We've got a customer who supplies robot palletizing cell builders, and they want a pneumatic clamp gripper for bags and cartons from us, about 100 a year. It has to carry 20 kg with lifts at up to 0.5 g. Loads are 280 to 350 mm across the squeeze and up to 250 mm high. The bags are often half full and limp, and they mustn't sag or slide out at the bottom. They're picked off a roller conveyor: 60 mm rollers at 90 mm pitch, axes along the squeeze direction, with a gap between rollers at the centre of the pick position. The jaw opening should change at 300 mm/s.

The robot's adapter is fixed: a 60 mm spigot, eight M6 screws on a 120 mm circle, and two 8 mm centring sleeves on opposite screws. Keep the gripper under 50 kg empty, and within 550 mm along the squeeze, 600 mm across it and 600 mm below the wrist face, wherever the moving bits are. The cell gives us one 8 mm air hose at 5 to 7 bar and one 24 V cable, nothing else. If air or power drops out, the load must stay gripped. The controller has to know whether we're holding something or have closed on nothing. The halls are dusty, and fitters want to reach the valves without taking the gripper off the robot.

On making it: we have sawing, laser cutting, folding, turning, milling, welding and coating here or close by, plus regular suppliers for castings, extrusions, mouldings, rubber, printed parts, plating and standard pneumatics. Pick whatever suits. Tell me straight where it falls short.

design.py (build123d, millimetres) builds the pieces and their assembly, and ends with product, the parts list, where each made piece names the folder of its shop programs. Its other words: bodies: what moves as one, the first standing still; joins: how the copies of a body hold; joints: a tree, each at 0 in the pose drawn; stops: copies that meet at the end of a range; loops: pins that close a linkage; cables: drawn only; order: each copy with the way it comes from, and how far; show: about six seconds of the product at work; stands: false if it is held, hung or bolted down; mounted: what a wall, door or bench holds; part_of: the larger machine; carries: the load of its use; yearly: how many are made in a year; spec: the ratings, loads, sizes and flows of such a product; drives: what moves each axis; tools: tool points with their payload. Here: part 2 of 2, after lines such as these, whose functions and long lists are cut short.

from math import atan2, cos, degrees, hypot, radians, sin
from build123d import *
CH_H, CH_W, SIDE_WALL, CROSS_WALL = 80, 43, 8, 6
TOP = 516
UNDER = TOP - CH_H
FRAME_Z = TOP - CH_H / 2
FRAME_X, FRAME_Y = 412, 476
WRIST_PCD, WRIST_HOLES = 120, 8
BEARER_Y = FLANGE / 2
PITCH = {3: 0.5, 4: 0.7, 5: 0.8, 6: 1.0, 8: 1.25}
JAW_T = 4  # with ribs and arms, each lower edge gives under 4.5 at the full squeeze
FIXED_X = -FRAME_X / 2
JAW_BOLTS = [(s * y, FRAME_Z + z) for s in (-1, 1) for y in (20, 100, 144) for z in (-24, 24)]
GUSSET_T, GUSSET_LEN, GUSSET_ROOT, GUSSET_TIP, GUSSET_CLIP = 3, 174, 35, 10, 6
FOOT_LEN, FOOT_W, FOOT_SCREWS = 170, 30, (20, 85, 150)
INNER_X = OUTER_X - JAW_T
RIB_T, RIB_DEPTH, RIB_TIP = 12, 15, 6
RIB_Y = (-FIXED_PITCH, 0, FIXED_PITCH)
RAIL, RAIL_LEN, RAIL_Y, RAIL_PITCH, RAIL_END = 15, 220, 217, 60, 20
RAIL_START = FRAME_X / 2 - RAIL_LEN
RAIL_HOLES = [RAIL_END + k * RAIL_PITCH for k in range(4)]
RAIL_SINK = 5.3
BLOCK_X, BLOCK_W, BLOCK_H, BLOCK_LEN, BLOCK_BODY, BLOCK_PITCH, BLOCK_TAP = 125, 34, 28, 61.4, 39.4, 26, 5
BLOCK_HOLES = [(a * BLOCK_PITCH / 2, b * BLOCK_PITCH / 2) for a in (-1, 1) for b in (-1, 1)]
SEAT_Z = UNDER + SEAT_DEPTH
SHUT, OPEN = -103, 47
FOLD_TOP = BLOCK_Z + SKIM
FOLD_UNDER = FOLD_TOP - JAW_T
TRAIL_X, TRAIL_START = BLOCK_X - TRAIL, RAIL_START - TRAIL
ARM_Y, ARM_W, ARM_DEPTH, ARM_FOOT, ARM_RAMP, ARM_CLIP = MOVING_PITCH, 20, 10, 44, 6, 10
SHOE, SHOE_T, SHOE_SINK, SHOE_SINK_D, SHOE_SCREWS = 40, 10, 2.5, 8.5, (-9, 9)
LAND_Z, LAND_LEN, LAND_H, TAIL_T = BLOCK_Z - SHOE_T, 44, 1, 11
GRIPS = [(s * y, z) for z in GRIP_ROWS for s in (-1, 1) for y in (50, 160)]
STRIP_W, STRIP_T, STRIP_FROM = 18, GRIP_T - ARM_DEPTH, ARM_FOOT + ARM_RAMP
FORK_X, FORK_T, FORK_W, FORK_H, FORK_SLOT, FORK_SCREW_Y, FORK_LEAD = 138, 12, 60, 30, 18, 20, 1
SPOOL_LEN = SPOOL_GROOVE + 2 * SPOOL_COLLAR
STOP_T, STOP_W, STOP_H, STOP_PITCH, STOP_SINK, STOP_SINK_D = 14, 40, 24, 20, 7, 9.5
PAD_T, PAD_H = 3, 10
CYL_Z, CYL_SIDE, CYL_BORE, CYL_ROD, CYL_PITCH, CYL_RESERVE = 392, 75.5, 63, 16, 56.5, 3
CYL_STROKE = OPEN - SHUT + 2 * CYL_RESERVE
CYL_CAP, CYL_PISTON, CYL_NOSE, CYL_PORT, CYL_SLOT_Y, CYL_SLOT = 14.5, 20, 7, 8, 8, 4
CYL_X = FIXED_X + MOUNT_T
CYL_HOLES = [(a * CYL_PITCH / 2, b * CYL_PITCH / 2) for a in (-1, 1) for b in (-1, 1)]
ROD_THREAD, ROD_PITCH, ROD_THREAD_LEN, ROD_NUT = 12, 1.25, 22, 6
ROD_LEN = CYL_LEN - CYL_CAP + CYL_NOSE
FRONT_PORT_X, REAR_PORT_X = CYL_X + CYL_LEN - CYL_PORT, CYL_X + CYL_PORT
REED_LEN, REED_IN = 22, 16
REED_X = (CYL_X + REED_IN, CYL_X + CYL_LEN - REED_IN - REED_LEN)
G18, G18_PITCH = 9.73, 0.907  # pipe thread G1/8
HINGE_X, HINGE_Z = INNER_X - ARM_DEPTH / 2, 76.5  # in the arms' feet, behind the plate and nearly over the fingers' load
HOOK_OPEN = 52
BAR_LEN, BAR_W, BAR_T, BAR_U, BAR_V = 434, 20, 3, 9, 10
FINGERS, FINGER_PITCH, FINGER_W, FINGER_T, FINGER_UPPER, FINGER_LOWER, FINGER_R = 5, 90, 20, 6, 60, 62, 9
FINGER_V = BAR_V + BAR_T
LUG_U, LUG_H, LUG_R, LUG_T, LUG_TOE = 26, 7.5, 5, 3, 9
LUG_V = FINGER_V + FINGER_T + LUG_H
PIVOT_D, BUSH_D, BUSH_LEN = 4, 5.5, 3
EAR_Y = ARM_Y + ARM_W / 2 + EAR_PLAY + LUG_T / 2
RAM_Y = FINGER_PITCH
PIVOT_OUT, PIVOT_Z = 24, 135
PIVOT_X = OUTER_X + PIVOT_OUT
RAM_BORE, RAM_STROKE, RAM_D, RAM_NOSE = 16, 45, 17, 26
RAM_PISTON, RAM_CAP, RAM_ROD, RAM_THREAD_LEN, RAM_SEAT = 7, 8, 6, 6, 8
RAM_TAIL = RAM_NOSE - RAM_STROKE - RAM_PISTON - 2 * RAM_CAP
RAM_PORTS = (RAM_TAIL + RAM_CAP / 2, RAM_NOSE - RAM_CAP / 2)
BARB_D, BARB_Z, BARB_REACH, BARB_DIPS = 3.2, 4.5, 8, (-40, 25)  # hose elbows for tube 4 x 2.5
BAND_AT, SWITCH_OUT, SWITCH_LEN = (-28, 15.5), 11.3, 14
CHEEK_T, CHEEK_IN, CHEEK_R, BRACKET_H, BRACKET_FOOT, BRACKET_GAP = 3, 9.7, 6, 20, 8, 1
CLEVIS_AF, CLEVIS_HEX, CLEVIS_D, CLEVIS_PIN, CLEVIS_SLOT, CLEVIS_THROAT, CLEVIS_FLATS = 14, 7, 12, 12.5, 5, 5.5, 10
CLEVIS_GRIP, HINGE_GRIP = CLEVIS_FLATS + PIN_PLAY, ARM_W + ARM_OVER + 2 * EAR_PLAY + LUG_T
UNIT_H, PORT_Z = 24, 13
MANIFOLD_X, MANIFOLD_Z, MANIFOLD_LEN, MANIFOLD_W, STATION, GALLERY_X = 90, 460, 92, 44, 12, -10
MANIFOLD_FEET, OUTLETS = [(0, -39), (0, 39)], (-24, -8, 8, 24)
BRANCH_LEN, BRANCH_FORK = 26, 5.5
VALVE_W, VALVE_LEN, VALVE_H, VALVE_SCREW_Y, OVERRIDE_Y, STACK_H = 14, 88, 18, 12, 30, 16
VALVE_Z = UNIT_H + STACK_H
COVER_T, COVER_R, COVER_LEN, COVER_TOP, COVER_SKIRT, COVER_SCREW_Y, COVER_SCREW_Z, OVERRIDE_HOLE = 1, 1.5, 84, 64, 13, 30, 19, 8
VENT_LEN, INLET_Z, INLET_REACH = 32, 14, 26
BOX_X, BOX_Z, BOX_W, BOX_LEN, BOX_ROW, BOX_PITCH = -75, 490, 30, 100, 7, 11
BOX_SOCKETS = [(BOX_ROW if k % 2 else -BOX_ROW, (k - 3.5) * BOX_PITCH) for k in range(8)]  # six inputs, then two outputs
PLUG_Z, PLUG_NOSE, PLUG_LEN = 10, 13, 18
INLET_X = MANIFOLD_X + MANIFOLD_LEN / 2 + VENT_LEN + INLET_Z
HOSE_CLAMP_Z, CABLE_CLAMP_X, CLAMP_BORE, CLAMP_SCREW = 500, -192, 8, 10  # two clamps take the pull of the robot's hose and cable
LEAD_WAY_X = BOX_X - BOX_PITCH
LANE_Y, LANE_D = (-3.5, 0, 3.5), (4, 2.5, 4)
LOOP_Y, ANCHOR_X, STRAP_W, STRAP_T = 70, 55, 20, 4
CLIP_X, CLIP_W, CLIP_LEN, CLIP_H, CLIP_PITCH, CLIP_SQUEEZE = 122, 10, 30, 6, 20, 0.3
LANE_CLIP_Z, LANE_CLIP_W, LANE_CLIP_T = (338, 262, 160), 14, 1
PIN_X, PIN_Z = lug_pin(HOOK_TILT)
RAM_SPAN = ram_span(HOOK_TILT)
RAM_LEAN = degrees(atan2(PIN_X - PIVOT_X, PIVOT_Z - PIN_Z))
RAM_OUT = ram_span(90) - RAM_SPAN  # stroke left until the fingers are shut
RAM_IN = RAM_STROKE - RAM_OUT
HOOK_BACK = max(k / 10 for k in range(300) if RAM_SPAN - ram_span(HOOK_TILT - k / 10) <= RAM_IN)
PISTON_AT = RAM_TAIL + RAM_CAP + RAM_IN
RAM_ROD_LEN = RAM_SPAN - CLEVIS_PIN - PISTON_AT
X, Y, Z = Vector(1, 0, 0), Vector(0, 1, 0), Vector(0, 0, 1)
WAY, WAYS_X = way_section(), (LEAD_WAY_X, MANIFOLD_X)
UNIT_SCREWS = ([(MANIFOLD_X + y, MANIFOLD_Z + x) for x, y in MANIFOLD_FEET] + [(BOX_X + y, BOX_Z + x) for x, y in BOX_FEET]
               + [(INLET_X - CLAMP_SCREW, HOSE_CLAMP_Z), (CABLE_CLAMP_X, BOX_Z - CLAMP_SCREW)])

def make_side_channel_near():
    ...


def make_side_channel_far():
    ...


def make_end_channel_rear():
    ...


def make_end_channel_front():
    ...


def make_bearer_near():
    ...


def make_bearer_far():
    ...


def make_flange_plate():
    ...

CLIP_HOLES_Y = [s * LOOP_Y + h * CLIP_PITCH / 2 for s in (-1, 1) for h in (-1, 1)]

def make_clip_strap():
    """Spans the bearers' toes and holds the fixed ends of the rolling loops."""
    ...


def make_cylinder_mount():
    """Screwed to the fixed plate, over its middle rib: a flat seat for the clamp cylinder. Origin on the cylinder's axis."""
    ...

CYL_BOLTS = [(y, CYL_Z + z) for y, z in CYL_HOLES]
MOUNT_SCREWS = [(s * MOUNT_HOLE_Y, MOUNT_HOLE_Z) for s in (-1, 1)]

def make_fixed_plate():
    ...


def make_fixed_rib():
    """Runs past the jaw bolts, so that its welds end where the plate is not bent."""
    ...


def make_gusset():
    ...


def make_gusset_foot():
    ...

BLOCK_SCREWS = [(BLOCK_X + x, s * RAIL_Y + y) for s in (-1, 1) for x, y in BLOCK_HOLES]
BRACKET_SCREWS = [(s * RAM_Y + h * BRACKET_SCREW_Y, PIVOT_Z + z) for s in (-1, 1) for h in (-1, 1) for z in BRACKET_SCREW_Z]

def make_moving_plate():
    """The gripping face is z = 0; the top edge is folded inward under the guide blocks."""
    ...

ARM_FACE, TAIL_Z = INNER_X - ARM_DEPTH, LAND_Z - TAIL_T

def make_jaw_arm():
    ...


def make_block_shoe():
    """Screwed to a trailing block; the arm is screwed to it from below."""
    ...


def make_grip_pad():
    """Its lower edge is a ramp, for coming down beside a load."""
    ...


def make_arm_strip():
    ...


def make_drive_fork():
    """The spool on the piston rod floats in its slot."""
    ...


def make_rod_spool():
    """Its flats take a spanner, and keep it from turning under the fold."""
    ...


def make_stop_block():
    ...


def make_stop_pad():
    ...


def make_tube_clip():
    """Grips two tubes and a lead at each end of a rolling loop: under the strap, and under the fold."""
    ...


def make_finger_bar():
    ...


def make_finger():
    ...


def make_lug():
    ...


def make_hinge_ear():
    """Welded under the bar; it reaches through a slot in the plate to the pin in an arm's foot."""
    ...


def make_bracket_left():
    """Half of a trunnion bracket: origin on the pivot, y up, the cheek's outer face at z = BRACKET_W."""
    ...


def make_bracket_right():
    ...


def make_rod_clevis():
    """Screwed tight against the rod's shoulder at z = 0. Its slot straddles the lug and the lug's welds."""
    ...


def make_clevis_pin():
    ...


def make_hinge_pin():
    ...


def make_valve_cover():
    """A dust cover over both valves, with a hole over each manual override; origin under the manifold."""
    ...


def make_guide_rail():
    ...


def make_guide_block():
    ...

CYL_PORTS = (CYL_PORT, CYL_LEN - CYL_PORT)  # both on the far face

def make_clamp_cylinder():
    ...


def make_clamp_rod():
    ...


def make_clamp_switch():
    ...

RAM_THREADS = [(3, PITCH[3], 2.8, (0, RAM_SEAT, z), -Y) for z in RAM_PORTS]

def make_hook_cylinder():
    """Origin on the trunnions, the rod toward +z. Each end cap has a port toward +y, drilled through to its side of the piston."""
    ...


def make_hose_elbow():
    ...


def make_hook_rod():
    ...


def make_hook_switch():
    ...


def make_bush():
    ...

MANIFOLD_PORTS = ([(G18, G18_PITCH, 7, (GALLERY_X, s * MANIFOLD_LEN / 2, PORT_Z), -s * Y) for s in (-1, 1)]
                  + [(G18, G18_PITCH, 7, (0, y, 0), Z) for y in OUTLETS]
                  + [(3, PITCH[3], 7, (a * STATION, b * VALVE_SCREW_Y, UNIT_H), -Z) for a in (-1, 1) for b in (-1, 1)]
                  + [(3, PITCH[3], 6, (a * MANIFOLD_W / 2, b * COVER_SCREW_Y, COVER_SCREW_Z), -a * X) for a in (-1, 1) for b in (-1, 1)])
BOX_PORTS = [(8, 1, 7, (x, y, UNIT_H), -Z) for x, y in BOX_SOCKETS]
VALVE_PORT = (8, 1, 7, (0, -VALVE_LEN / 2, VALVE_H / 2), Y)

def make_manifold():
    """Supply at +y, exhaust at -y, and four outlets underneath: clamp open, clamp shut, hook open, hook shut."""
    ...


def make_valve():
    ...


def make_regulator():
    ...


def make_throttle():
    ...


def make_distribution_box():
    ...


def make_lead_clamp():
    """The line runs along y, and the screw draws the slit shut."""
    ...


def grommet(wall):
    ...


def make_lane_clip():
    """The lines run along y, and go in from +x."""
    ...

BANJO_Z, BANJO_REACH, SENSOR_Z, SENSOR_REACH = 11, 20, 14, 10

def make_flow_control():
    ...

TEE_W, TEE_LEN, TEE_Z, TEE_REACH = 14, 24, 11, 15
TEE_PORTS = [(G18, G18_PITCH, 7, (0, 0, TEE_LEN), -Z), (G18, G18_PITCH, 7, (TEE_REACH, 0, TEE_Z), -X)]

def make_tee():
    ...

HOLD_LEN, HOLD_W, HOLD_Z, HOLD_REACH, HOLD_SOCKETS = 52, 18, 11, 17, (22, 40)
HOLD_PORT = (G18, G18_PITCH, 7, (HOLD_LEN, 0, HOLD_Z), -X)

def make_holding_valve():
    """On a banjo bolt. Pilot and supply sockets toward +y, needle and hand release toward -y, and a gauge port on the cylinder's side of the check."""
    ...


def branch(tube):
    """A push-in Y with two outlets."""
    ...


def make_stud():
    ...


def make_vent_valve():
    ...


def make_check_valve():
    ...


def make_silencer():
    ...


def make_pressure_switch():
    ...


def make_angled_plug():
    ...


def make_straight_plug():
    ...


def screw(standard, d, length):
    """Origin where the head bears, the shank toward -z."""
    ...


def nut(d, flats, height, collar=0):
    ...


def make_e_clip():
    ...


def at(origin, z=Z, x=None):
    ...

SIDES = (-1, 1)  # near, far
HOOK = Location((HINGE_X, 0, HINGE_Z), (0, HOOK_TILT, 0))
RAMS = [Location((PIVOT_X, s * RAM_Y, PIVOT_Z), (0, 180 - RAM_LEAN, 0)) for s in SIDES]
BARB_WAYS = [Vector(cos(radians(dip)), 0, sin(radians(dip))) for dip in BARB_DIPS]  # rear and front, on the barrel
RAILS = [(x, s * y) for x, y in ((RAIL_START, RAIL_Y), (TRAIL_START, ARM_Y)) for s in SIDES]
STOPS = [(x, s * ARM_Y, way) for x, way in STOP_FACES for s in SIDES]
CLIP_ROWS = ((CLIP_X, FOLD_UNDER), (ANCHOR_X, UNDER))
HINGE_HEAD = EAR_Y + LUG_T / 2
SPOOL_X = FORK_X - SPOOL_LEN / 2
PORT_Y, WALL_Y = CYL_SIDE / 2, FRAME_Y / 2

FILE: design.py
VALVES, BOX = at((MANIFOLD_X, WALL_Y, MANIFOLD_Z), Y, Z), at((BOX_X, WALL_Y, BOX_Z), Y, Z)
STATIONS = (STATION, -STATION)  # clamp, hook

if __name__ == "__main__":
    gusset, foot, rib, rail, guide = make_gusset(), make_gusset_foot(), make_fixed_rib(), make_guide_rail(), make_guide_block()
    arm, shoe, grip, strip = make_jaw_arm(), make_block_shoe(), make_grip_pad(), make_arm_strip()
    stop, pad, clip, lane_clip = make_stop_block(), make_stop_pad(), make_tube_clip(), make_lane_clip()
    finger, lug, ear, bush, hinge_pin = make_finger(), make_lug(), make_hinge_ear(), make_bush(), make_hinge_pin()
    ram, ram_rod, clevis, pin, e_clip = make_hook_cylinder(), make_hook_rod(), make_rod_clevis(), make_clevis_pin(), make_e_clip()
    left, right, band, reed, elbow = make_bracket_left(), make_bracket_right(), make_hook_switch(), make_clamp_switch(), make_hose_elbow()
    valve, sensor, angled, straight = make_valve(), make_pressure_switch(), make_angled_plug(), make_straight_plug()
    lead_clamp, hook_branch, bearer_grommet = make_lead_clamp(), branch(4), grommet(CROSS_WALL)
    button = {size: screw("ISO7380", *size) for size in ((3, 6), (4, 8), (4, 10), (4, 12), (5, 12), (6, 10), (6, 20), (8, 25))}
    cap = {size: screw("ISO4762", *size) for size in ((3, 40), (4, 16), (4, 30), (5, 25), (6, 45))}
    sunk, lock_nut = screw("ISO10642", 3, 10), nut(6, 10, 5.2, 1.8)

    assembly = Compound(children=[
        at((0, -FRAME_Y / 2, FRAME_Z), x=X) * make_side_channel_near(),  # Side channel near-1
        at((0, FRAME_Y / 2, FRAME_Z), x=-X) * make_side_channel_far(),  # Side channel far-1
        at((-FRAME_X / 2, 0, FRAME_Z), x=-Y) * make_end_channel_rear(),  # End channel rear-1
        at((FRAME_X / 2, 0, FRAME_Z), x=Y) * make_end_channel_front(),  # End channel front-1
        at((0, -BEARER_Y, FRAME_Z), x=X) * make_bearer_near(),  # Bearer near-1
        at((0, BEARER_Y, FRAME_Z), x=-X) * make_bearer_far(),  # Bearer far-1
        Location((0, 0, TOP)) * make_flange_plate(),  # Flange plate-1
        Location((ANCHOR_X, 0, UNDER)) * make_clip_strap(),  # Clip strap-1

        at((FIXED_X - JAW_T, 0, 0), X, Y) * make_fixed_plate(),  # Fixed plate-1
        *[at((FIXED_X - JAW_T, y - RIB_T / 2, 0), Y, -X) * rib for y in RIB_Y],  # Fixed rib
        *[at((FIXED_X, y, UNDER), -Y, X) * gusset for y in (GUSSET_T - FRAME_Y / 2, FRAME_Y / 2)],  # Gusset
        *[at((FIXED_X, s * (FRAME_Y / 2 - GUSSET_T), z), -s * Z, X) * foot for s, z in zip(SIDES, (UNDER - GUSSET_T, UNDER))],  # Gusset foot
        *[at((FIXED_X - JAW_T, y, z), -X) * button[6, 10] for y, z in JAW_BOLTS],  # Jaw bolt
        *[at((FIXED_X + x, s * RAIL_Y, UNDER - GUSSET_T), -Z) * button[6, 10] for s in SIDES for x in FOOT_SCREWS],  # Foot screw
        at((FIXED_X, 0, CYL_Z), X, Y) * make_cylinder_mount(),  # Cylinder mount-1
        *[at((FIXED_X - JAW_T, y, z), -X) * button[5, 12] for y, z in MOUNT_SCREWS],  # Mount screw

        *[Location((x, y, SEAT_Z)) * rail for x, y in RAILS],  # Guide rail
        *[at((x + step, y, SEAT_Z - RAIL + RAIL_SINK), -Z) * cap[4, 16] for x, y in RAILS for step in RAIL_HOLES],  # Rail screw
        *[at((x + BLOCK_X - RAIL_START, y, SEAT_Z), x=X if y < 0 else -X) * guide for x, y in RAILS],  # Guide block
        *[at((x + way * STOP_T / 2, y, UNDER), -Z, X) * stop for x, y, way in STOPS],  # Stop block
        *[at((x, y, UNDER - STOP_H + PAD_H / 2), -way * X, Y) * pad for x, y, way in STOPS],  # Stop pad
        *[at((x + way * STOP_T / 2, y + s * STOP_PITCH / 2, UNDER - STOP_H + STOP_SINK), -Z) * cap[5, 25] for x, y, way in STOPS for s in SIDES],  # Stop screw

        at((INNER_X, 0, 0), X, Y) * make_moving_plate(),  # Moving plate-1
        *[at((0, s * ARM_Y + ARM_W / 2, 0), -Y, X) * arm for s in SIDES],  # Jaw arm
        *[at((INNER_X, y, z), -X, -Y) * grip for y, z in GRIPS],  # Grip pad
        *[at((ARM_FACE, s * ARM_Y, STRIP_FROM), -X, -Y) * strip for s in SIDES],  # Arm strip
        *[at((x, y, FOLD_UNDER), -Z) * button[4, 8] for x, y in BLOCK_SCREWS],  # Block screw
        *[Location((TRAIL_X, s * ARM_Y, LAND_Z)) * shoe for s in SIDES],  # Block shoe
        *[at((TRAIL_X + x, s * ARM_Y + y, LAND_Z + SHOE_SINK), -Z) * button[4, 12] for s in SIDES for x, y in BLOCK_HOLES],  # Shoe screw
        *[at((TRAIL_X + x, s * ARM_Y, TAIL_Z), -Z) * button[6, 20] for s in SIDES for x in SHOE_SCREWS],  # Arm screw
        Location((FORK_X, 0, FOLD_UNDER)) * make_drive_fork(),  # Drive fork-1
        *[at((FORK_X, s * FORK_SCREW_Y, FOLD_UNDER - FORK_H), -Z) * cap[6, 45] for s in SIDES],  # Fork screw
        *[Location((FORK_X, s * FORK_SCREW_Y, FOLD_TOP)) * lock_nut for s in SIDES],  # Fork nut
        *[at((x, s * LOOP_Y, z), -Z, X) * clip for x, z in CLIP_ROWS for s in SIDES],  # Tube clip
        *[at((x, y, z - CLIP_H), -Z) * button[4, 10] for x, z in CLIP_ROWS for y in CLIP_HOLES_Y],  # Clip screw
        *[at((INNER_X, s * RAM_Y, z), -X, s * Y) * lane_clip for s in SIDES for z in LANE_CLIP_Z],  # Lane clip

        Location((CYL_X, 0, CYL_Z)) * make_clamp_cylinder(),  # Clamp cylinder-1
        Location((CYL_X + CYL_CAP + CYL_RESERVE - SHUT, 0, CYL_Z)) * make_clamp_rod(),  # Clamp rod-1
        at((SPOOL_X - ROD_NUT, 0, CYL_Z), X, Y) * nut(ROD_THREAD, 18, ROD_NUT),  # Rod nut-1
        at((SPOOL_X, 0, CYL_Z), X, Y) * make_rod_spool(),  # Rod spool-1
        *[at((FIXED_X - JAW_T, y, z), -X) * button[8, 25] for y, z in CYL_BOLTS],  # Cylinder screw
        at((FRONT_PORT_X, PORT_Y, CYL_Z), Y, -X) * make_holding_valve(),  # Holding valve-1
        at((FRONT_PORT_X - HOLD_LEN, PORT_Y + HOLD_Z, CYL_Z), -X, Z) * sensor,  # Pressure switch-1
        at((REAR_PORT_X, PORT_Y, CYL_Z), Y, X) * make_tee(),  # Port tee-1
        at((REAR_PORT_X + TEE_REACH, PORT_Y + TEE_Z, CYL_Z), X, Z) * sensor,  # Pressure switch-2
        at((REAR_PORT_X, PORT_Y + TEE_LEN, CYL_Z), Y, X) * make_flow_control(),  # Flow control-1
        *[Location((x, s * CYL_SLOT_Y, CYL_Z + CYL_SIDE / 2 - CYL_SLOT)) * reed for s, x in zip(SIDES, REED_X)],  # Clamp switch

        HOOK * Location((BAR_U, 0, BAR_V)) * make_finger_bar(),  # Finger bar-1
        *[HOOK * Location((BAR_U, (k - FINGERS // 2) * FINGER_PITCH, FINGER_V)) * finger for k in range(FINGERS)],  # Finger
        *[HOOK * at((LUG_U, s * RAM_Y + LUG_T / 2, LUG_V), -Y, X) * lug for s in SIDES],  # Lug
        *[at((PIN_X, s * RAM_Y - BUSH_LEN / 2, PIN_Z), Y) * bush for s in SIDES],  # Lug bush
        *[HOOK * at((0, s * EAR_Y + LUG_T / 2, 0), -Y, X) * ear for s in SIDES],  # Hinge ear
        *[at((HINGE_X, s * EAR_Y - BUSH_LEN / 2, HINGE_Z), Y) * bush for s in SIDES],  # Ear bush
        *[at((HINGE_X, s * HINGE_HEAD, HINGE_Z), -s * Y) * hinge_pin for s in SIDES],  # Hinge pin
        *[at((HINGE_X, s * (HINGE_HEAD - HINGE_GRIP), HINGE_Z), -s * Y, X) * e_clip for s in SIDES],  # Hinge clip

        *[at((PIVOT_X, s * RAM_Y, PIVOT_Z), -Y, X) * left for s in SIDES],  # Bracket left
        *[at((PIVOT_X, s * RAM_Y, PIVOT_Z), -Y, X) * right for s in SIDES],  # Bracket right
        *[at((PIVOT_X, s * RAM_Y + h * CHEEK_IN, PIVOT_Z), h * Y) * bush for s in SIDES for h in SIDES],  # Trunnion bush
        *[at((INNER_X, y, z), -X) * sunk for y, z in BRACKET_SCREWS],  # Bracket screw
        *[place * at((0, 0, 0), Z, -s * X) * ram for s, place in zip(SIDES, RAMS)],  # Hook cylinder
        *[place * at((0, -s * RAM_SEAT, z), -s * Y, way) * elbow for s, place in zip(SIDES, RAMS) for z, way in zip(RAM_PORTS, BARB_WAYS)],  # Hose elbow
        *[place * Location((0, 0, PISTON_AT)) * ram_rod for place in RAMS],  # Hook rod
        *[place * Location((0, 0, RAM_SPAN - CLEVIS_PIN)) * clevis for place in RAMS],  # Rod clevis
        *[place * at((0, -CLEVIS_FLATS / 2, RAM_SPAN), Y) * pin for place in RAMS],  # Clevis pin
        *[place * at((0, CLEVIS_GRIP - CLEVIS_FLATS / 2, RAM_SPAN), Y, X) * e_clip for place in RAMS],  # Pin clip
        *[place * Location((0, 0, z)) * band for z, place in zip(BAND_AT, RAMS)],  # Hook switch

        VALVES * make_manifold(),  # Manifold-1
        VALVES * Location((STATIONS[0], 0, UNIT_H)) * make_regulator(),  # Regulator-1
        VALVES * Location((STATIONS[1], 0, UNIT_H)) * make_throttle(),  # Throttle-1
        *[VALVES * Location((x, 0, VALVE_Z)) * valve for x in STATIONS],  # Solenoid valve
        *[VALVES * Location((x, s * VALVE_SCREW_Y, VALVE_Z + VALVE_H)) * cap[3, 40] for x in STATIONS for s in SIDES],  # Valve screw
        *[VALVES * at((x, -VALVE_LEN / 2, VALVE_Z + VALVE_H / 2), -Y, X) * straight for x in STATIONS],  # Valve plug
        VALVES * make_valve_cover(),  # Valve cover-1
        *[VALVES * at((a * (MANIFOLD_W / 2 + COVER_T), s * COVER_SCREW_Y, COVER_SCREW_Z), a * X) * button[3, 6] for a in SIDES for s in SIDES],  # Cover screw
        VALVES * at((0, OUTLETS[0], 0), -Z, X) * branch(6),  # Clamp branch-1
        VALVES * at((0, OUTLETS[1], 0), -Z, X) * make_stud(),  # Clamp stud-1
        *[VALVES * at((0, y, 0), -Z, X) * hook_branch for y in OUTLETS[2:]],  # Hook branch
        VALVES * at((GALLERY_X, -MANIFOLD_LEN / 2, PORT_Z), -Y, X) * make_silencer(),  # Silencer-1
        VALVES * at((GALLERY_X, MANIFOLD_LEN / 2, PORT_Z), Y, X) * make_vent_valve(),  # Vent valve-1
        VALVES * at((GALLERY_X, MANIFOLD_LEN / 2 + VENT_LEN, PORT_Z), Y, X) * make_check_valve(),  # Check valve-1
        BOX * make_distribution_box(),  # Distribution box-1
        *[BOX * at((x, y, UNIT_H), x=-X) * angled for x, y in BOX_SOCKETS[:6]],  # Input plug
        *[BOX * at((x, y, UNIT_H), x=Y) * angled for x, y in BOX_SOCKETS[6:]],  # Output plug
        at((INLET_X, WALL_Y, HOSE_CLAMP_Z), Y, X) * lead_clamp,  # Lead clamp-1
        at((CABLE_CLAMP_X, WALL_Y, BOX_Z), Y, Z) * lead_clamp,  # Lead clamp-2
        *[at((x, WALL_Y + UNIT_H, z), Y) * cap[4, 30] for x, z in UNIT_SCREWS],  # Unit screw
        at((LEAD_WAY_X, WALL_Y, MANIFOLD_Z), -Y, X) * grommet(SIDE_WALL),  # Wall grommet-1
        *[at((x, BEARER_Y, MANIFOLD_Z), -Y, X) * bearer_grommet for x in WAYS_X],  # Bearer grommet
    ])


# ---------------------------------------------------------------- Product

def copies(name, count, first=1):
    return [f"{name}-{k}" for k in range(first, first + count)]


def thread(male, d, pitch, depth, start, way):
    return {"male": male, "d": d, "pitch": pitch, "from": list(Vector(start)), "to": list(Vector(start) + way * depth)}


def made(name, material, finish, **more):
    return {name: {"folder": name.lower().replace(" ", "_"), "material": material, "finish": finish, **more}}


def bought(name, what, finish, material, grams, *threads):
    return {name: {"bought": what, "finish": finish, "material": material, "grams": grams, **({"threads": list(threads)} if threads else {})}}


def put(names, way, travel):
    return {"put": [names] if isinstance(names, str) else names, "from": list(way), "travel": travel}


def point(body, place, way):
    return [body, list(Vector(place)), list(Vector(way).normalized())]


def on_ram(k, place, way):
    body = ("near barrel", "far barrel")[k]
    return point(body, (RAMS[k] * Location(place)).position, (Rotation(RAMS[k].orientation) * Location(way)).position)


def fixed(*points):
    return [point("frame", *p) for p in points]


def line(d, finish, through):
    return {"d": d, "finish": finish, "through": through}


WHITE, LILAC, GREY, TUBE, LEAD = "#fbfafb paint", "#e8d4ee paint", "#8b8f8c paint", "#c9ccd0 plastic", "light grey plastic"

# The ways of tubes and leads
LANE_X, LANE_R, LOOP_X = INNER_X - LANE_CLIP_T - max(LANE_D) / 2, 14, -2  # LOOP_X: where the loops turn, with the clamp at 0
MOUTH_Y, WELL_Y, BAY_Y = WALL_Y - BRANCH_LEN, BEARER_Y - 20, (BEARER_Y + WALL_Y - CH_W) / 2
OUTLET_X = [MANIFOLD_X + y for y in OUTLETS]
HIGH, LOW = MANIFOLD_Z + BRANCH_FORK, MANIFOLD_Z - BRANCH_FORK
PLUG_Y, TURN = WALL_Y + UNIT_H + PLUG_Z, 22
REED_Z, SENSOR_Y = CYL_Z + CYL_SIDE / 2 - CYL_SLOT / 2, PORT_Y + HOLD_Z


def from_input(k):
    """From an input plug down and in through the far channel. Gives the points, and the x at which the lead passes."""
    row, y = BOX_SOCKETS[k]
    x = LEAD_WAY_X + 0.8 * (BOX_X + y - LEAD_WAY_X)
    return fixed(((BOX_X + y, PLUG_Y, BOX_Z + row - PLUG_NOSE), -Z), ((BOX_X + y, PLUG_Y - 11, MANIFOLD_Z - 2), -Y), ((x, WALL_Y, MANIFOLD_Z), -Y)), x


def clamp_lead(k, y, *rest):
    """On through the far bearer, and across the frame as far as y."""
    start, x = from_input(k)
    return line(2.5, LEAD, start + fixed(((x, WELL_Y, MANIFOLD_Z), -Y), ((x, y + TURN, MANIFOLD_Z - 12), -Y), *rest))


def to_the_strap(s, lane):
    """From the manifold or the box through the far bearer, to a turn in front of the strap. The near tubes cross over on their way."""
    y = s * (LOOP_Y + LANE_Y[lane])
    if lane == 1:
        start, x = from_input(4 if s < 0 else 5)
        bay, z, mid = BAY_Y + 4 * s, MANIFOLD_Z - 3 * s, sum(OUTLET_X[2:]) / 2
        start += fixed(((x, bay + TURN, MANIFOLD_Z), -Y), ((x + TURN, bay, MANIFOLD_Z), X), ((OUTLET_X[0] - 12, bay, z + 16), X),
                       ((mid - 14, bay, z + 16), X), ((mid, bay - 14, z + 8), -Y - Z), ((mid, BEARER_Y, z), -Y))
        x = mid
    else:
        x, z = OUTLET_X[3 if lane == 0 else 2], LOW if s > 0 else HIGH
        start = fixed(((x, MOUTH_Y, z), -Y))
    start += fixed(((x, WELL_Y, z), -Y))
    if s < 0:
        swapped = sum(OUTLET_X[2:]) - x
        start += fixed((((x + swapped) / 2, 30, MANIFOLD_Z + 3 + 2 * LANE_Y[lane]), (swapped - x, -90, 0)), ((swapped, WELL_Y - 2 * LOOP_Y, LOW), -Y))
        x = swapped
    return start + fixed(((x - 14, y + 4, UNDER + 7), (-2, -1, -1)))


def down_the_jaw(s, lane):
    """From the clip under the strap round the rolling loop, through the clip under the fold, and down the lane through two clips."""
    upper, lower = (s * (y + LANE_Y[lane]) for y in (LOOP_Y, RAM_Y))
    high, low = UNDER - LANE_D[lane] / 2, FOLD_UNDER - LANE_D[lane] / 2
    riding = [((LOOP_X, upper, high), -X), ((LOOP_X - (high - low) / 2, upper, (high + low) / 2), -Z), ((LOOP_X, upper, low), X),
              ((LANE_X - LANE_R, upper, low), X), ((LANE_X, upper, low - LANE_R), -Z),
              ((LANE_X, lower, LANE_CLIP_Z[0] + 11 + LANE_Y[lane]), -Z), ((LANE_X, lower, LANE_CLIP_Z[1] - 9), -Z)]
    return fixed(((ANCHOR_X + STRAP_W / 2, upper, high), -X), ((ANCHOR_X - CLIP_W / 2, upper, high), -X)) + [point("carriage", *p) for p in riding]


def hook_lines(k):
    """The rear tube and the lead leave the lane by the middle window, the front tube by the lowest."""
    s, barb = SIDES[k], -SIDES[k] * (RAM_SEAT + BARB_Z)
    tips = [on_ram(k, Vector(0, barb, z) + way * BARB_REACH, -way) for z, way in zip(RAM_PORTS, BARB_WAYS)]
    rear = [((LANE_X, s * 74, 208), (0, -s, -6))]
    lead = [((LANE_X, s * 80.5, 214), (0, -s, -8)), ((160, s * 81, 197), (4, s, -4))]
    front = [((LANE_X, s * 88, LANE_CLIP_Z[2] + 9), -Z), ((LANE_X, s * 88, LANE_CLIP_Z[2] - 9), -Z), ((LANE_X, s * 78, 121), (0, -s, -2.5)), ((164, s * 75, 106), X)]
    switch = [on_ram(k, (SWITCH_OUT, 0, z), Z) for z in (RAM_TAIL, BAND_AT[k] - SWITCH_LEN / 2)]
    ends = [[point("carriage", *p) for p in way] + end for way, end in ((rear, tips[:1]), (lead, switch), (front, tips[1:]))]
    return [line(d, TUBE, to_the_strap(s, n) + down_the_jaw(s, n) + ends[n]) for n, d in enumerate(LANE_D)]


def clamp_tube(x, z, y, *rest):
    """From an outlet through the far bearer, turning toward the rear at y."""
    return line(6, "blue plastic", fixed(((x, MOUTH_Y, z), -Y), ((x, y + TURN, z), -Y), ((x - TURN, y, z), -X), *rest))


def to_holding_valve(k, z):
    x = FRONT_PORT_X - HOLD_SOCKETS[k]
    return ((x + TURN, SENSOR_Y, z), -X), ((x, SENSOR_Y, z - TURN), -Z), ((x, SENSOR_Y, CYL_Z + HOLD_REACH), -Z)


ALLOY, MILD, STEEL, STAINLESS = "aluminium 6061-T6", "mild steel S235", "structural steel S355", "stainless steel 304"
PIPE = thread(True, G18, G18_PITCH, 6, (0, 0, 0), -Z)
M8_PLUG = thread(True, 8, 1, 6, (0, 0, 0), -Z)
GUIDE = "linear guide, rail HGR15 x 220 with ball block HGH15CA, side grease nipple"
CYLINDER = f"compact air cylinder ISO 21287, bore {CYL_BORE}, stroke {CYL_STROKE}, magnetic piston, 10 bar"
RAM = f"miniature air cylinder with trunnions, bore {RAM_BORE}, stroke {RAM_STROKE}, M3 ports, rubber buffers, magnetic piston, 7 bar"
BUSH = "wrapped plain bush ISO 3547, 4 x 5.5 x 3, bronze with PTFE lining"
ANGLED_PLUG = "M8 plug, angled, keyed, field-wireable, 4 poles, 30 V 3 A"
RAM_NAMES = ("near", "far")
FRAME = ["Side channel near-1", "Side channel far-1", "End channel rear-1", "End channel front-1", "Bearer near-1", "Bearer far-1"]
STANDARD = {
    "Jaw bolt": "ISO7380 M6x10", "Foot screw": "ISO7380 M6x10", "Mount screw": "ISO7380 M5x12", "Rail screw": "ISO4762 M4x16",
    "Stop screw": "ISO4762 M5x25", "Block screw": "ISO7380 M4x8", "Shoe screw": "ISO7380 M4x12", "Arm screw": "ISO7380 M6x20",
    "Fork screw": "ISO4762 M6x45", "Fork nut": "ISO7040 M6", "Clip screw": "ISO7380 M4x10", "Rod nut": "ISO4035 M12x1.25",
    "Cylinder screw": "ISO7380 M8x25", "Bracket screw": "ISO10642 M3x10", "Pin clip": "DIN6799 3.2", "Hinge clip": "DIN6799 3.2",
    "Unit screw": "ISO4762 M4x30", "Valve screw": "ISO4762 M3x40", "Cover screw": "ISO7380 M3x6",
}

# A 20 kg bag lies flat on the fingers and is squeezed at the height LOAD_Z. The hook takes half of it in a lift at 0.5 g, on the finger tips.
PAYLOAD_KG, SQUEEZE, LOAD_Z, RAM_FORCE, HOOK_TORQUE = 20, 990, 75, 120, 6.8
HOOK_LOAD = round(1.5 * 9.81 * PAYLOAD_KG / 2)
HOOK_MOMENT = HOOK_LOAD * (FINGER_LOWER - FINGER_V - FINGER_T)

product = {
    "name": "Bag palletizing clamp gripper",
    "yearly": 100,
    "part_of": "palletizing robot",
    "stands": False,
    "mounted": ["Flange plate-1"],
    "pieces": {
        **made("Side channel near", MILD, WHITE), **made("Side channel far", MILD, WHITE),
        **made("End channel rear", MILD, WHITE), **made("End channel front", MILD, WHITE),
        **made("Bearer near", MILD, WHITE), **made("Bearer far", MILD, WHITE),
        **made("Flange plate", MILD, WHITE), **made("Clip strap", MILD, WHITE), **made("Cylinder mount", ALLOY, WHITE),
        **made("Fixed plate", STEEL, LILAC), **made("Fixed rib", STEEL, LILAC), **made("Gusset", STEEL, WHITE), **made("Gusset foot", STEEL, WHITE),
        **made("Moving plate", STEEL, LILAC), **made("Jaw arm", STEEL, LILAC), **made("Block shoe", MILD, "zinc steel"),
        **made("Drive fork", "steel C45", "zinc steel"),
        **made("Rod spool", "free-cutting steel 11SMnPb30", "zinc steel", threads=[thread(False, ROD_THREAD, ROD_PITCH, SPOOL_LEN, (0, 0, 0), Z)]),
        **made("Stop block", ALLOY, "aluminium"), **made("Stop pad", "rubber NBR", "black rubber"), **made("Tube clip", "PA12", TUBE),
        **made("Grip pad", "rubber NBR", "black rubber"), **made("Arm strip", "rubber NBR", "black rubber"),
        **made("Finger bar", STEEL, WHITE), **made("Finger", STAINLESS, WHITE), **made("Lug", STAINLESS, WHITE), **made("Hinge ear", STAINLESS, WHITE),
        **made("Bracket left", ALLOY, GREY), **made("Bracket right", ALLOY, GREY), **made("Rod clevis", "free-cutting steel 11SMnPb30", GREY),
        **made("Clevis pin", "stainless steel 303", "stainless steel"), **made("Hinge pin", "stainless steel 303", "stainless steel"),
        **made("Valve cover", "aluminium 5052-H32", WHITE),
        **bought("Guide rail", GUIDE, "steel", "steel", 320),
        **bought("Guide block", GUIDE, "#e4e4e6 paint", "steel", 180, *[thread(False, 4, PITCH[4], BLOCK_TAP, (x, y, -BLOCK_H), Z) for x, y in BLOCK_HOLES]),
        **bought("Clamp cylinder", CYLINDER, "aluminium", "aluminium", 1300, *[thread(False, 8, PITCH[8], 16, (0, y, z), X) for y, z in CYL_HOLES],
                 *[thread(False, G18, G18_PITCH, 7, (x, CYL_SIDE / 2, 0), -Y) for x in CYL_PORTS]),
        **bought("Clamp rod", CYLINDER, "chrome", "steel", 430, thread(True, ROD_THREAD, ROD_PITCH, ROD_THREAD_LEN, (ROD_LEN, 0, 0), X)),
        **bought("Hook cylinder", RAM, GREY, "stainless steel", 50, *[thread(False, *port) for port in RAM_THREADS]),
        **bought("Hook rod", RAM, GREY, "stainless steel", 18, thread(True, 5, PITCH[5], RAM_THREAD_LEN, (0, 0, RAM_ROD_LEN), Z)),
        **bought("Hose elbow", "swivel barb elbow M3 for tube 4 x 2.5", GREY, "brass", 2, thread(True, 3, PITCH[3], 2.4, (0, 0, 0), -Z)),
        **{name: {"bought": BUSH, "finish": "bronze", "material": "phosphor bronze", "grams": 0.3} for name in ("Lug bush", "Ear bush", "Trunnion bush")},
        **bought("Clamp switch", "magnetic cylinder switch with slot clip, PNP, 24 V 10 mA", "black plastic", "PA6", 3),
        **bought("Hook switch", "magnetic cylinder switch with barrel clip, PNP, 24 V 10 mA", GREY, "PA6", 2),

        **bought("Manifold", "valve manifold, two stations, bottom ported, G1/8", "aluminium", "aluminium", 200, *[thread(False, *port) for port in MANIFOLD_PORTS]),
        **bought("Solenoid valve", "5/2 double-solenoid air valve, 24 V 1 W, 500 l/min, M8 socket", LEAD, "aluminium", 85, thread(False, *VALVE_PORT)),
        **bought("Regulator", "sandwich pressure regulator with gauge and locking knob, 1 to 8 bar", LEAD, "aluminium", 95),
        **bought("Throttle", "sandwich plate with two exhaust throttles", "aluminium", "aluminium", 50),
        **bought("Distribution box", "passive distribution box, 8 x M8, M12 trunk socket, 24 V 2 A", LEAD, "PA6", 90, *[thread(False, *port) for port in BOX_PORTS]),
        **bought("Holding valve", "pilot-operated check valve G1/8 with meter-out needle, hand release and gauge port, push-in 6", LEAD, "PA6", 45,
                 PIPE, thread(False, *HOLD_PORT)),
        **bought("Flow control", "meter-out flow control G1/8, push-in 6", LEAD, "brass", 22, PIPE),
        **bought("Port tee", "street tee G1/8, male and two females", "nickel", "brass", 24, PIPE, *[thread(False, *port) for port in TEE_PORTS]),
        **bought("Clamp branch", "swivel Y fitting G1/8, two push-in 6", LEAD, "brass", 14, PIPE),
        **bought("Hook branch", "swivel Y fitting G1/8, two push-in 4", LEAD, "brass", 12, PIPE),
        **bought("Clamp stud", "straight fitting G1/8, push-in 6", "nickel", "brass", 12, PIPE),
        **bought("Vent valve", "3/2 hand valve G1/8 with knob", "blue paint", "aluminium", 25, PIPE, thread(False, G18, G18_PITCH, 7, (0, 0, VENT_LEN), -Z)),
        **bought("Check valve", "non-return valve G1/8, push-in elbow 8", LEAD, "brass", 24, PIPE),
        **bought("Silencer", "exhaust silencer G1/8", "brass", "sintered bronze", 10, PIPE),
        **bought("Pressure switch", "pressure switch G1/8, 0 to 10 bar, PNP, 24 V 20 mA", "black plastic", "brass", 28, PIPE),
        **bought("Input plug", ANGLED_PLUG, LEAD, "TPU", 5, M8_PLUG), **bought("Output plug", ANGLED_PLUG, LEAD, "TPU", 5, M8_PLUG),
        **bought("Valve plug", "M8 plug, straight, keyed, 4 poles, 30 V 3 A", LEAD, "TPU", 5, M8_PLUG),
        **bought("Lead clamp", "single hose clamp for a line of 8", "black plastic", "PP", 5),
        **bought("Lane clip", "self-adhesive flat cable clip, opening 12 x 4", TUBE, "PA6", 1),
        **bought("Wall grommet", "rectangular grommet 66 x 24 for a wall of 8", LEAD, "TPE", 6),
        **bought("Bearer grommet", "rectangular grommet 66 x 24 for a wall of 6", LEAD, "TPE", 5),
        **{name: {"bought": size, "finish": "zinc steel"} for name, size in STANDARD.items()},
    },
    "bodies": {
        "frame": FRAME,
        "carriage": ["Moving plate-1", "Drive fork-1", "Clamp rod-1", "Rod nut-1", "Rod spool-1"]
        + [c for name, n in (("Jaw arm", 2), ("Guide block", 4), ("Block screw", 8), ("Block shoe", 2), ("Shoe screw", 8), ("Arm screw", 4),
                             ("Grip pad", len(GRIPS)), ("Arm strip", 2), ("Fork screw", 2), ("Fork nut", 2), ("Tube clip", 2), ("Clip screw", 4),
                             ("Lane clip", 6), ("Hinge pin", 2), ("Hinge clip", 2), ("Bracket left", 2), ("Bracket right", 2),
                             ("Trunnion bush", 4), ("Bracket screw", 8)) for c in copies(name, n)],
        "hook": ["Finger bar-1", *copies("Finger", FINGERS), *copies("Lug", 2), *copies("Lug bush", 2), *copies("Hinge ear", 2), *copies("Ear bush", 2)],
        **{f"{side} barrel": [f"Hook cylinder-{k}", f"Hook switch-{k}", *copies("Hose elbow", 2, 2 * k - 1)] for k, side in enumerate(RAM_NAMES, 1)},
        **{f"{side} rod": [f"Hook rod-{k}", f"Rod clevis-{k}", f"Clevis pin-{k}", f"Pin clip-{k}"] for k, side in enumerate(RAM_NAMES, 1)},
    },
    "joins": [
        # MIG fillets in the frame and the jaws. TIG with 309L filler in the hook; the lugs' fillets are 2, on their sides only.
        # Ribs and arms are stitched on both sides, clamped against the bow,
        # clear of countersinks, slots and clips; each jaw is levelled before it is machined.
        *[[a, b, "weld"] for a in FRAME[2:4] for b in FRAME[:2] + FRAME[4:]],
        *[[a, b, "weld"] for a in ("Flange plate-1", "Clip strap-1") for b in FRAME[4:]],
        *[[r, "Fixed plate-1", "weld"] for r in copies("Fixed rib", len(RIB_Y))],
        *[[f"Gusset-{k}", other, "weld"] for k in (1, 2) for other in ("Fixed plate-1", f"Gusset foot-{k}")],
        *[[a, "Moving plate-1", "weld"] for a in copies("Jaw arm", 2)],
        *[[f, "Finger bar-1", "weld"] for f in copies("Finger", FINGERS) + copies("Hinge ear", 2)],
        *[[f"Lug-{k}", f"Finger-{2 * k}", "weld"] for k in (1, 2)],
        *[[f"{bush}-{k}", f"{eye}-{k}", "press"] for bush, eye in (("Lug bush", "Lug"), ("Ear bush", "Hinge ear")) for k in (1, 2)],
        *[[f"Trunnion bush-{2 * k - 1 + h}", f"Bracket {hand}-{k}", "press"] for k in (1, 2) for h, hand in enumerate(("left", "right"))],
        *[[f"Stop pad-{k}", f"Stop block-{k}", "glue"] for k in range(1, 5)],
        *[[g, "Moving plate-1", "glue"] for g in copies("Grip pad", len(GRIPS)) + copies("Lane clip", 6)],
        *[[f"Arm strip-{k}", f"Jaw arm-{k}", "glue"] for k in (1, 2)],
        *[[f"Clamp switch-{k}", "Clamp cylinder-1", "clamp"] for k in (1, 2)],
        *[[f"Hook switch-{k}", f"Hook cylinder-{k}", "snap"] for k in (1, 2)],
    ],
    "joints": [
        {"name": "clamp", "type": "slide", "on": "frame", "moves": "carriage", "at": [BLOCK_X, -RAIL_Y, SEAT_Z - RAIL / 2], "axis": [1, 0, 0], "range": [SHUT, OPEN]},
        {"name": "hook", "type": "hinge", "on": "carriage", "moves": "hook", "at": [HINGE_X, 0, HINGE_Z], "axis": [0, 1, 0], "range": [-HOOK_BACK, HOOK_OPEN]},
        *[{"name": f"{side} trunnion", "type": "hinge", "on": "carriage", "moves": f"{side} barrel", "at": [PIVOT_X, s * RAM_Y, PIVOT_Z], "axis": [0, 1, 0]}
          for s, side in zip(SIDES, RAM_NAMES)],
        *[{"name": f"{side} piston", "type": "slide", "on": f"{side} barrel", "moves": f"{side} rod", "at": [PIVOT_X, s * RAM_Y, PIVOT_Z],
           "axis": [sin(radians(RAM_LEAN)), 0, -cos(radians(RAM_LEAN))], "range": [-RAM_IN, RAM_OUT]} for s, side in zip(SIDES, RAM_NAMES)],
    ],
    "loops": [{"between": [f"{side} rod", "hook"], "at": [PIN_X, s * RAM_Y, PIN_Z], "axis": [0, 1, 0]} for s, side in zip(SIDES, RAM_NAMES)],
    # Both arms meet their pads together, and one is named for each end; the hook stops on its cylinders' stroke ends
    "stops": [
        {"joint": "clamp", "at": SHUT, "between": ["Jaw arm-1", "Stop pad-1"]},
        {"joint": "clamp", "at": OPEN, "between": ["Jaw arm-1", "Stop pad-3"]},
    ],
    # The hook at 6 bar, peak at 7: each cylinder pushes on 201 mm2, at an arm of 28.4 when the fingers are shut.
    # The regulator holds the clamp at 3.4 bar. It pulls on 2916 mm2, and its peak is the push that opens it.
    # At a friction of 0.3 on the fixed plate and 0.7 on the pads, it grips 5 times the payload
    # in a carton, and 3 times in a limp bag that hangs half its weight on each jaw.
    # Both hook cylinders drive in parallel: the near one is named, with the torque of the two
    "drives": [
        {"joint": "clamp", "by": ["Clamp cylinder-1", "Clamp rod-1"], "rated": SQUEEZE, "peak": 1060, "speed": 300},
        {"joint": "hook", "by": ["Hook cylinder-1", "Hook rod-1"], "rated": HOOK_TORQUE, "peak": 7.9, "speed": 150},
    ],
    "tools": [{"on": "Moving plate-1", "at": [INNER_X, 0, LOAD_Z], "payload_kg": PAYLOAD_KG}],
    "carries": [{"on": ["Fixed plate-1", "Moving plate-1"], "newtons": round(9.81 * PAYLOAD_KG)}, {"on": copies("Finger", FINGERS), "newtons": HOOK_LOAD}],
    # Air: 5 to 7 bar from the robot, 8 mm, through a lead clamp into the check valve, then the vent valve and the manifold.
    #   Clamp: valve 1 on the regulator. One 6 mm tube to the holding valve in the front port (shuts); one to the flow control in the rear port (opens),
    #   with a branch to the holding valve's pilot. The squeeze stays in the cylinder if the supply or any tube fails; the hand release lets it out.
    #   Hook: valve 2 on the throttle plate, by two branches and four tubes 4 x 2.5 to both cylinders.
    # 24 V DC, 0.25 A from the robot's controller, fused there at 2 A, through a lead clamp into the trunk socket of the distribution box;
    # each lead has its supply, 0 V and signal cores.
    #   Outputs: two coils of each valve, 42 mA each, one lead a valve. The cell's stop button cuts them, and the bistable valves keep the grip.
    #   Inputs: rear chamber empty, clamp shut, clamp open, squeeze pressure, hook open (near cylinder), hook shut (far cylinder), one lead each.
    #   A load is gripped when the squeeze pressure stands, the rear chamber is empty and the clamp is not shut.
    "cables": [
        *hook_lines(0), *hook_lines(1),
        clamp_tube(OUTLET_X[0], LOW, SENSOR_Y + 12, *to_holding_valve(0, LOW)),
        clamp_tube(OUTLET_X[1], MANIFOLD_Z, SENSOR_Y - 6, *to_holding_valve(1, HIGH)),
        clamp_tube(OUTLET_X[0], HIGH, SENSOR_Y + 18, ((LEAD_WAY_X - TURN, SENSOR_Y + 18, HIGH), -X), ((LEAD_WAY_X - 2 * TURN - 8, SENSOR_Y + 18, UNDER - 6), -Z),
                   ((REAR_PORT_X + BANJO_REACH, PORT_Y + TEE_LEN + BANJO_Z, CYL_Z), -X)),
        clamp_lead(0, SENSOR_Y + 4, ((REAR_PORT_X + TEE_REACH + SENSOR_Z + TURN, SENSOR_Y, MANIFOLD_Z - 20), -X),
                   ((REAR_PORT_X + TEE_REACH + SENSOR_Z, SENSOR_Y, CYL_Z + SENSOR_REACH), -Z)),
        clamp_lead(1, -CYL_SLOT_Y, ((REED_X[0] + REED_LEN + TURN, -CYL_SLOT_Y, REED_Z + 12), -X - Z), ((REED_X[0] + REED_LEN, -CYL_SLOT_Y, REED_Z), -X)),
        clamp_lead(2, CYL_SLOT_Y, ((REED_X[1] - TURN, CYL_SLOT_Y, REED_Z + 10), 2 * X - Z), ((REED_X[1], CYL_SLOT_Y, REED_Z), X)),
        clamp_lead(3, SENSOR_Y, ((FRONT_PORT_X - HOLD_LEN - SENSOR_Z, SENSOR_Y, UNDER - 10), -Z),
                   ((FRONT_PORT_X - HOLD_LEN - SENSOR_Z, SENSOR_Y, CYL_Z + SENSOR_REACH), -Z)),
        *[line(3, LEAD, fixed(((BOX_X + y + PLUG_NOSE, PLUG_Y, BOX_Z + row), X),
                              ((MANIFOLD_X - VALVE_LEN / 2 - PLUG_LEN, WALL_Y + VALVE_Z + VALVE_H / 2, MANIFOLD_Z + x), X)))
          for (row, y), x in zip(BOX_SOCKETS[6:], STATIONS[::-1])],
    ],
    # Each weldment is machined and coated before anything is screwed or glued to it, and the lines are laid before their clips close
    "order": [
        put("End channel rear-1", Z, 100), put(FRAME[4:], X, 60), put("End channel front-1", X, 60),
        put(FRAME[0], -Y, 60), put(FRAME[1], Y, 60), put("Clip strap-1", -Z, 30), put("Flange plate-1", Z, 30),
        {"group": "fixed jaw", "steps": [
            put("Fixed plate-1", -X, 30), put(copies("Fixed rib", len(RIB_Y)), -X, 30), put(copies("Gusset", 2), X, 30), put(copies("Gusset foot", 2), X, 200),
            put("Cylinder mount-1", X, 30), put(copies("Mount screw", 2), -X, 30)]},
        put("@fixed jaw", -X, 200), put(copies("Jaw bolt", len(JAW_BOLTS)), -X, 30), put(copies("Foot screw", 6), -Z, 30),
        put(copies("Guide rail", 4), -Z, 30), put(copies("Rail screw", 16), -Z, 30), put(copies("Guide block", 4), X, 130),
        put(copies("Block shoe", 2), -Z, 30), put(copies("Shoe screw", 8), -Z, 30),
        *[{"group": f"stop {k}", "steps": [put(f"Stop block-{k}", Z, 20), put(f"Stop pad-{k}", -way * X, 20)]} for k, (_, _, way) in enumerate(STOPS, 1)],
        put([f"@stop {k}" for k in range(1, 5)], -Z, 30), put(copies("Stop screw", 8), -Z, 30),
        put("Wall grommet-1", Y, 20), put(copies("Bearer grommet", 2), Y, 20),
        {"group": "valve unit", "steps": [
            put("Manifold-1", Y, 30), put(["Clamp branch-1", "Clamp stud-1", *copies("Hook branch", 2)], -Y, 30),
            put("Silencer-1", -X, 30), put("Vent valve-1", X, 30), put("Check valve-1", X, 30)]},
        put(["@valve unit", "Distribution box-1", *copies("Lead clamp", 2)], Y, 60), put(copies("Unit screw", len(UNIT_SCREWS)), Y, 40),
        put(["Regulator-1", "Throttle-1"], Y, 30), put(copies("Solenoid valve", 2), Y, 30), put(copies("Valve screw", 4), Y, 50),
        put(copies("Valve plug", 2), -X, 20), put(copies("Input plug", 6) + copies("Output plug", 2), Y, 30),
        put("Valve cover-1", Y, 60), put(copies("Cover screw", 2), -Z, 20), put(copies("Cover screw", 2, 3), Z, 20),
        {"group": "hook", "steps": [
            put("Finger bar-1", Z, 30), put(copies("Finger", FINGERS), X + Z, 30), put(copies("Lug", 2), X + Z, 30), put(copies("Hinge ear", 2), -X - Z, 30),
            put(copies("Lug bush", 2) + copies("Ear bush", 2), -Y, 15)]},
        *[{"group": f"{hand} bracket {k}", "steps": [put(f"Bracket {hand}-{k}", Z, 20), put(f"Trunnion bush-{2 * k - 1 + h}", SIDES[h] * Y, 20)]}
          for k in (1, 2) for h, hand in enumerate(("left", "right"))],
        *[{"group": f"{side} cylinder", "steps": [
            put([f"Hook cylinder-{k}", f"Hook rod-{k}"], Z, 30), put(f"Hook switch-{k}", -X * cos(radians(RAM_LEAN)) - Z * sin(radians(RAM_LEAN)), 30),
            put(copies("Hose elbow", 2, 2 * k - 1), -SIDES[k - 1] * Y, 20), put(f"Rod clevis-{k}", X * sin(radians(RAM_LEAN)) - Z * cos(radians(RAM_LEAN)), 20),
            put(f"@left bracket {k}", -Y, 20), put(f"@right bracket {k}", Y, 20)]}
          for k, side in enumerate(RAM_NAMES, 1)],
        {"group": "moving jaw", "steps": [
            put("Moving plate-1", X, 30), put(copies("Jaw arm", 2), -X, 80), put("Drive fork-1", -Z, 30), put(copies("Fork screw", 2), -Z, 60), put(copies("Fork nut", 2), Z, 30),
            put("@hook", X, 80), put("Hinge pin-1", -Y, 40), put("Hinge pin-2", Y, 40), put(copies("Hinge clip", 2), -X, 20),
            put("@near cylinder", X + 1.5 * Z, 80), put("@far cylinder", X + 1.5 * Z, 80),
            put(copies("Bracket screw", 8), -X, 30), put(copies("Clevis pin", 2), -Y, 20), put(copies("Pin clip", 2), -X, 20),
            put(copies("Tube clip", 2), -Z, 20), put(copies("Clip screw", 4), -Z, 30),
            put(copies("Grip pad", len(GRIPS)) + copies("Arm strip", 2) + copies("Lane clip", 6), -X, 30)]},
        put("@moving jaw", -Z, 450), put(copies("Block screw", 8) + copies("Arm screw", 4), -Z, 30),
        put(copies("Tube clip", 2, 3), -Z, 20), put(copies("Clip screw", 4, 5), -Z, 30),
        {"group": "clamp drive", "steps": [
            put(["Clamp cylinder-1", "Clamp rod-1"], Z, 30), put("Rod nut-1", X, 30), put("Rod spool-1", X, 30),
            put(["Holding valve-1", "Port tee-1"], Y, 30), put("Flow control-1", Y, 30), put("Pressure switch-1", -X, 20), put("Pressure switch-2", X, 20),
            put(copies("Clamp switch", 2), Z, 20)]},
        put("@clamp drive", -Z, 450), put(copies("Cylinder screw", 4), -X, 40),
    ],
    "show": [
        {"move": {"clamp": OPEN, "hook": -HOOK_BACK}, "seconds": 0.8},
        {"move": {"clamp": SHUT}, "seconds": 1.2},
        {"move": {"hook": HOOK_OPEN}, "seconds": 0.8},
        {"move": {"hook": HOOK_OPEN}, "seconds": 1.2},
        {"move": {"hook": 0}, "seconds": 0.8},
        {"move": {"clamp": 0}, "seconds": 1.2},
    ],
    "spec": {
        "grams": 42700, "volts": 24, "mates": [["Flange plate-1", f"PCD {WRIST_PCD}"]],
        "loads": [{"on": "Moving plate-1", "newtons": SQUEEZE, "way": [1, 0, 0], "at": [INNER_X, 0, LOAD_Z]},
                  {"on": "Fixed plate-1", "newtons": SQUEEZE, "way": [-1, 0, 0], "at": [FIXED_X, 0, LOAD_Z]},
                  {"joint": "hook", "newton_metres": HOOK_MOMENT / 1000}],
        "work": [{"drive": "near piston", "by": "fluid", "out": "hook", "travel": 70, "newtons": HOOK_MOMENT / 2, "rated": RAM_FORCE}],
        "flows": [{"of": "air", "bar": 6, "bore": 4, "in": [INLET_X, WALL_Y + PORT_Z, MANIFOLD_Z + GALLERY_X + INLET_REACH - 2],
                   "out": [MANIFOLD_X, WALL_Y + UNIT_H - 2, MANIFOLD_Z + STATION]}],
    },
}
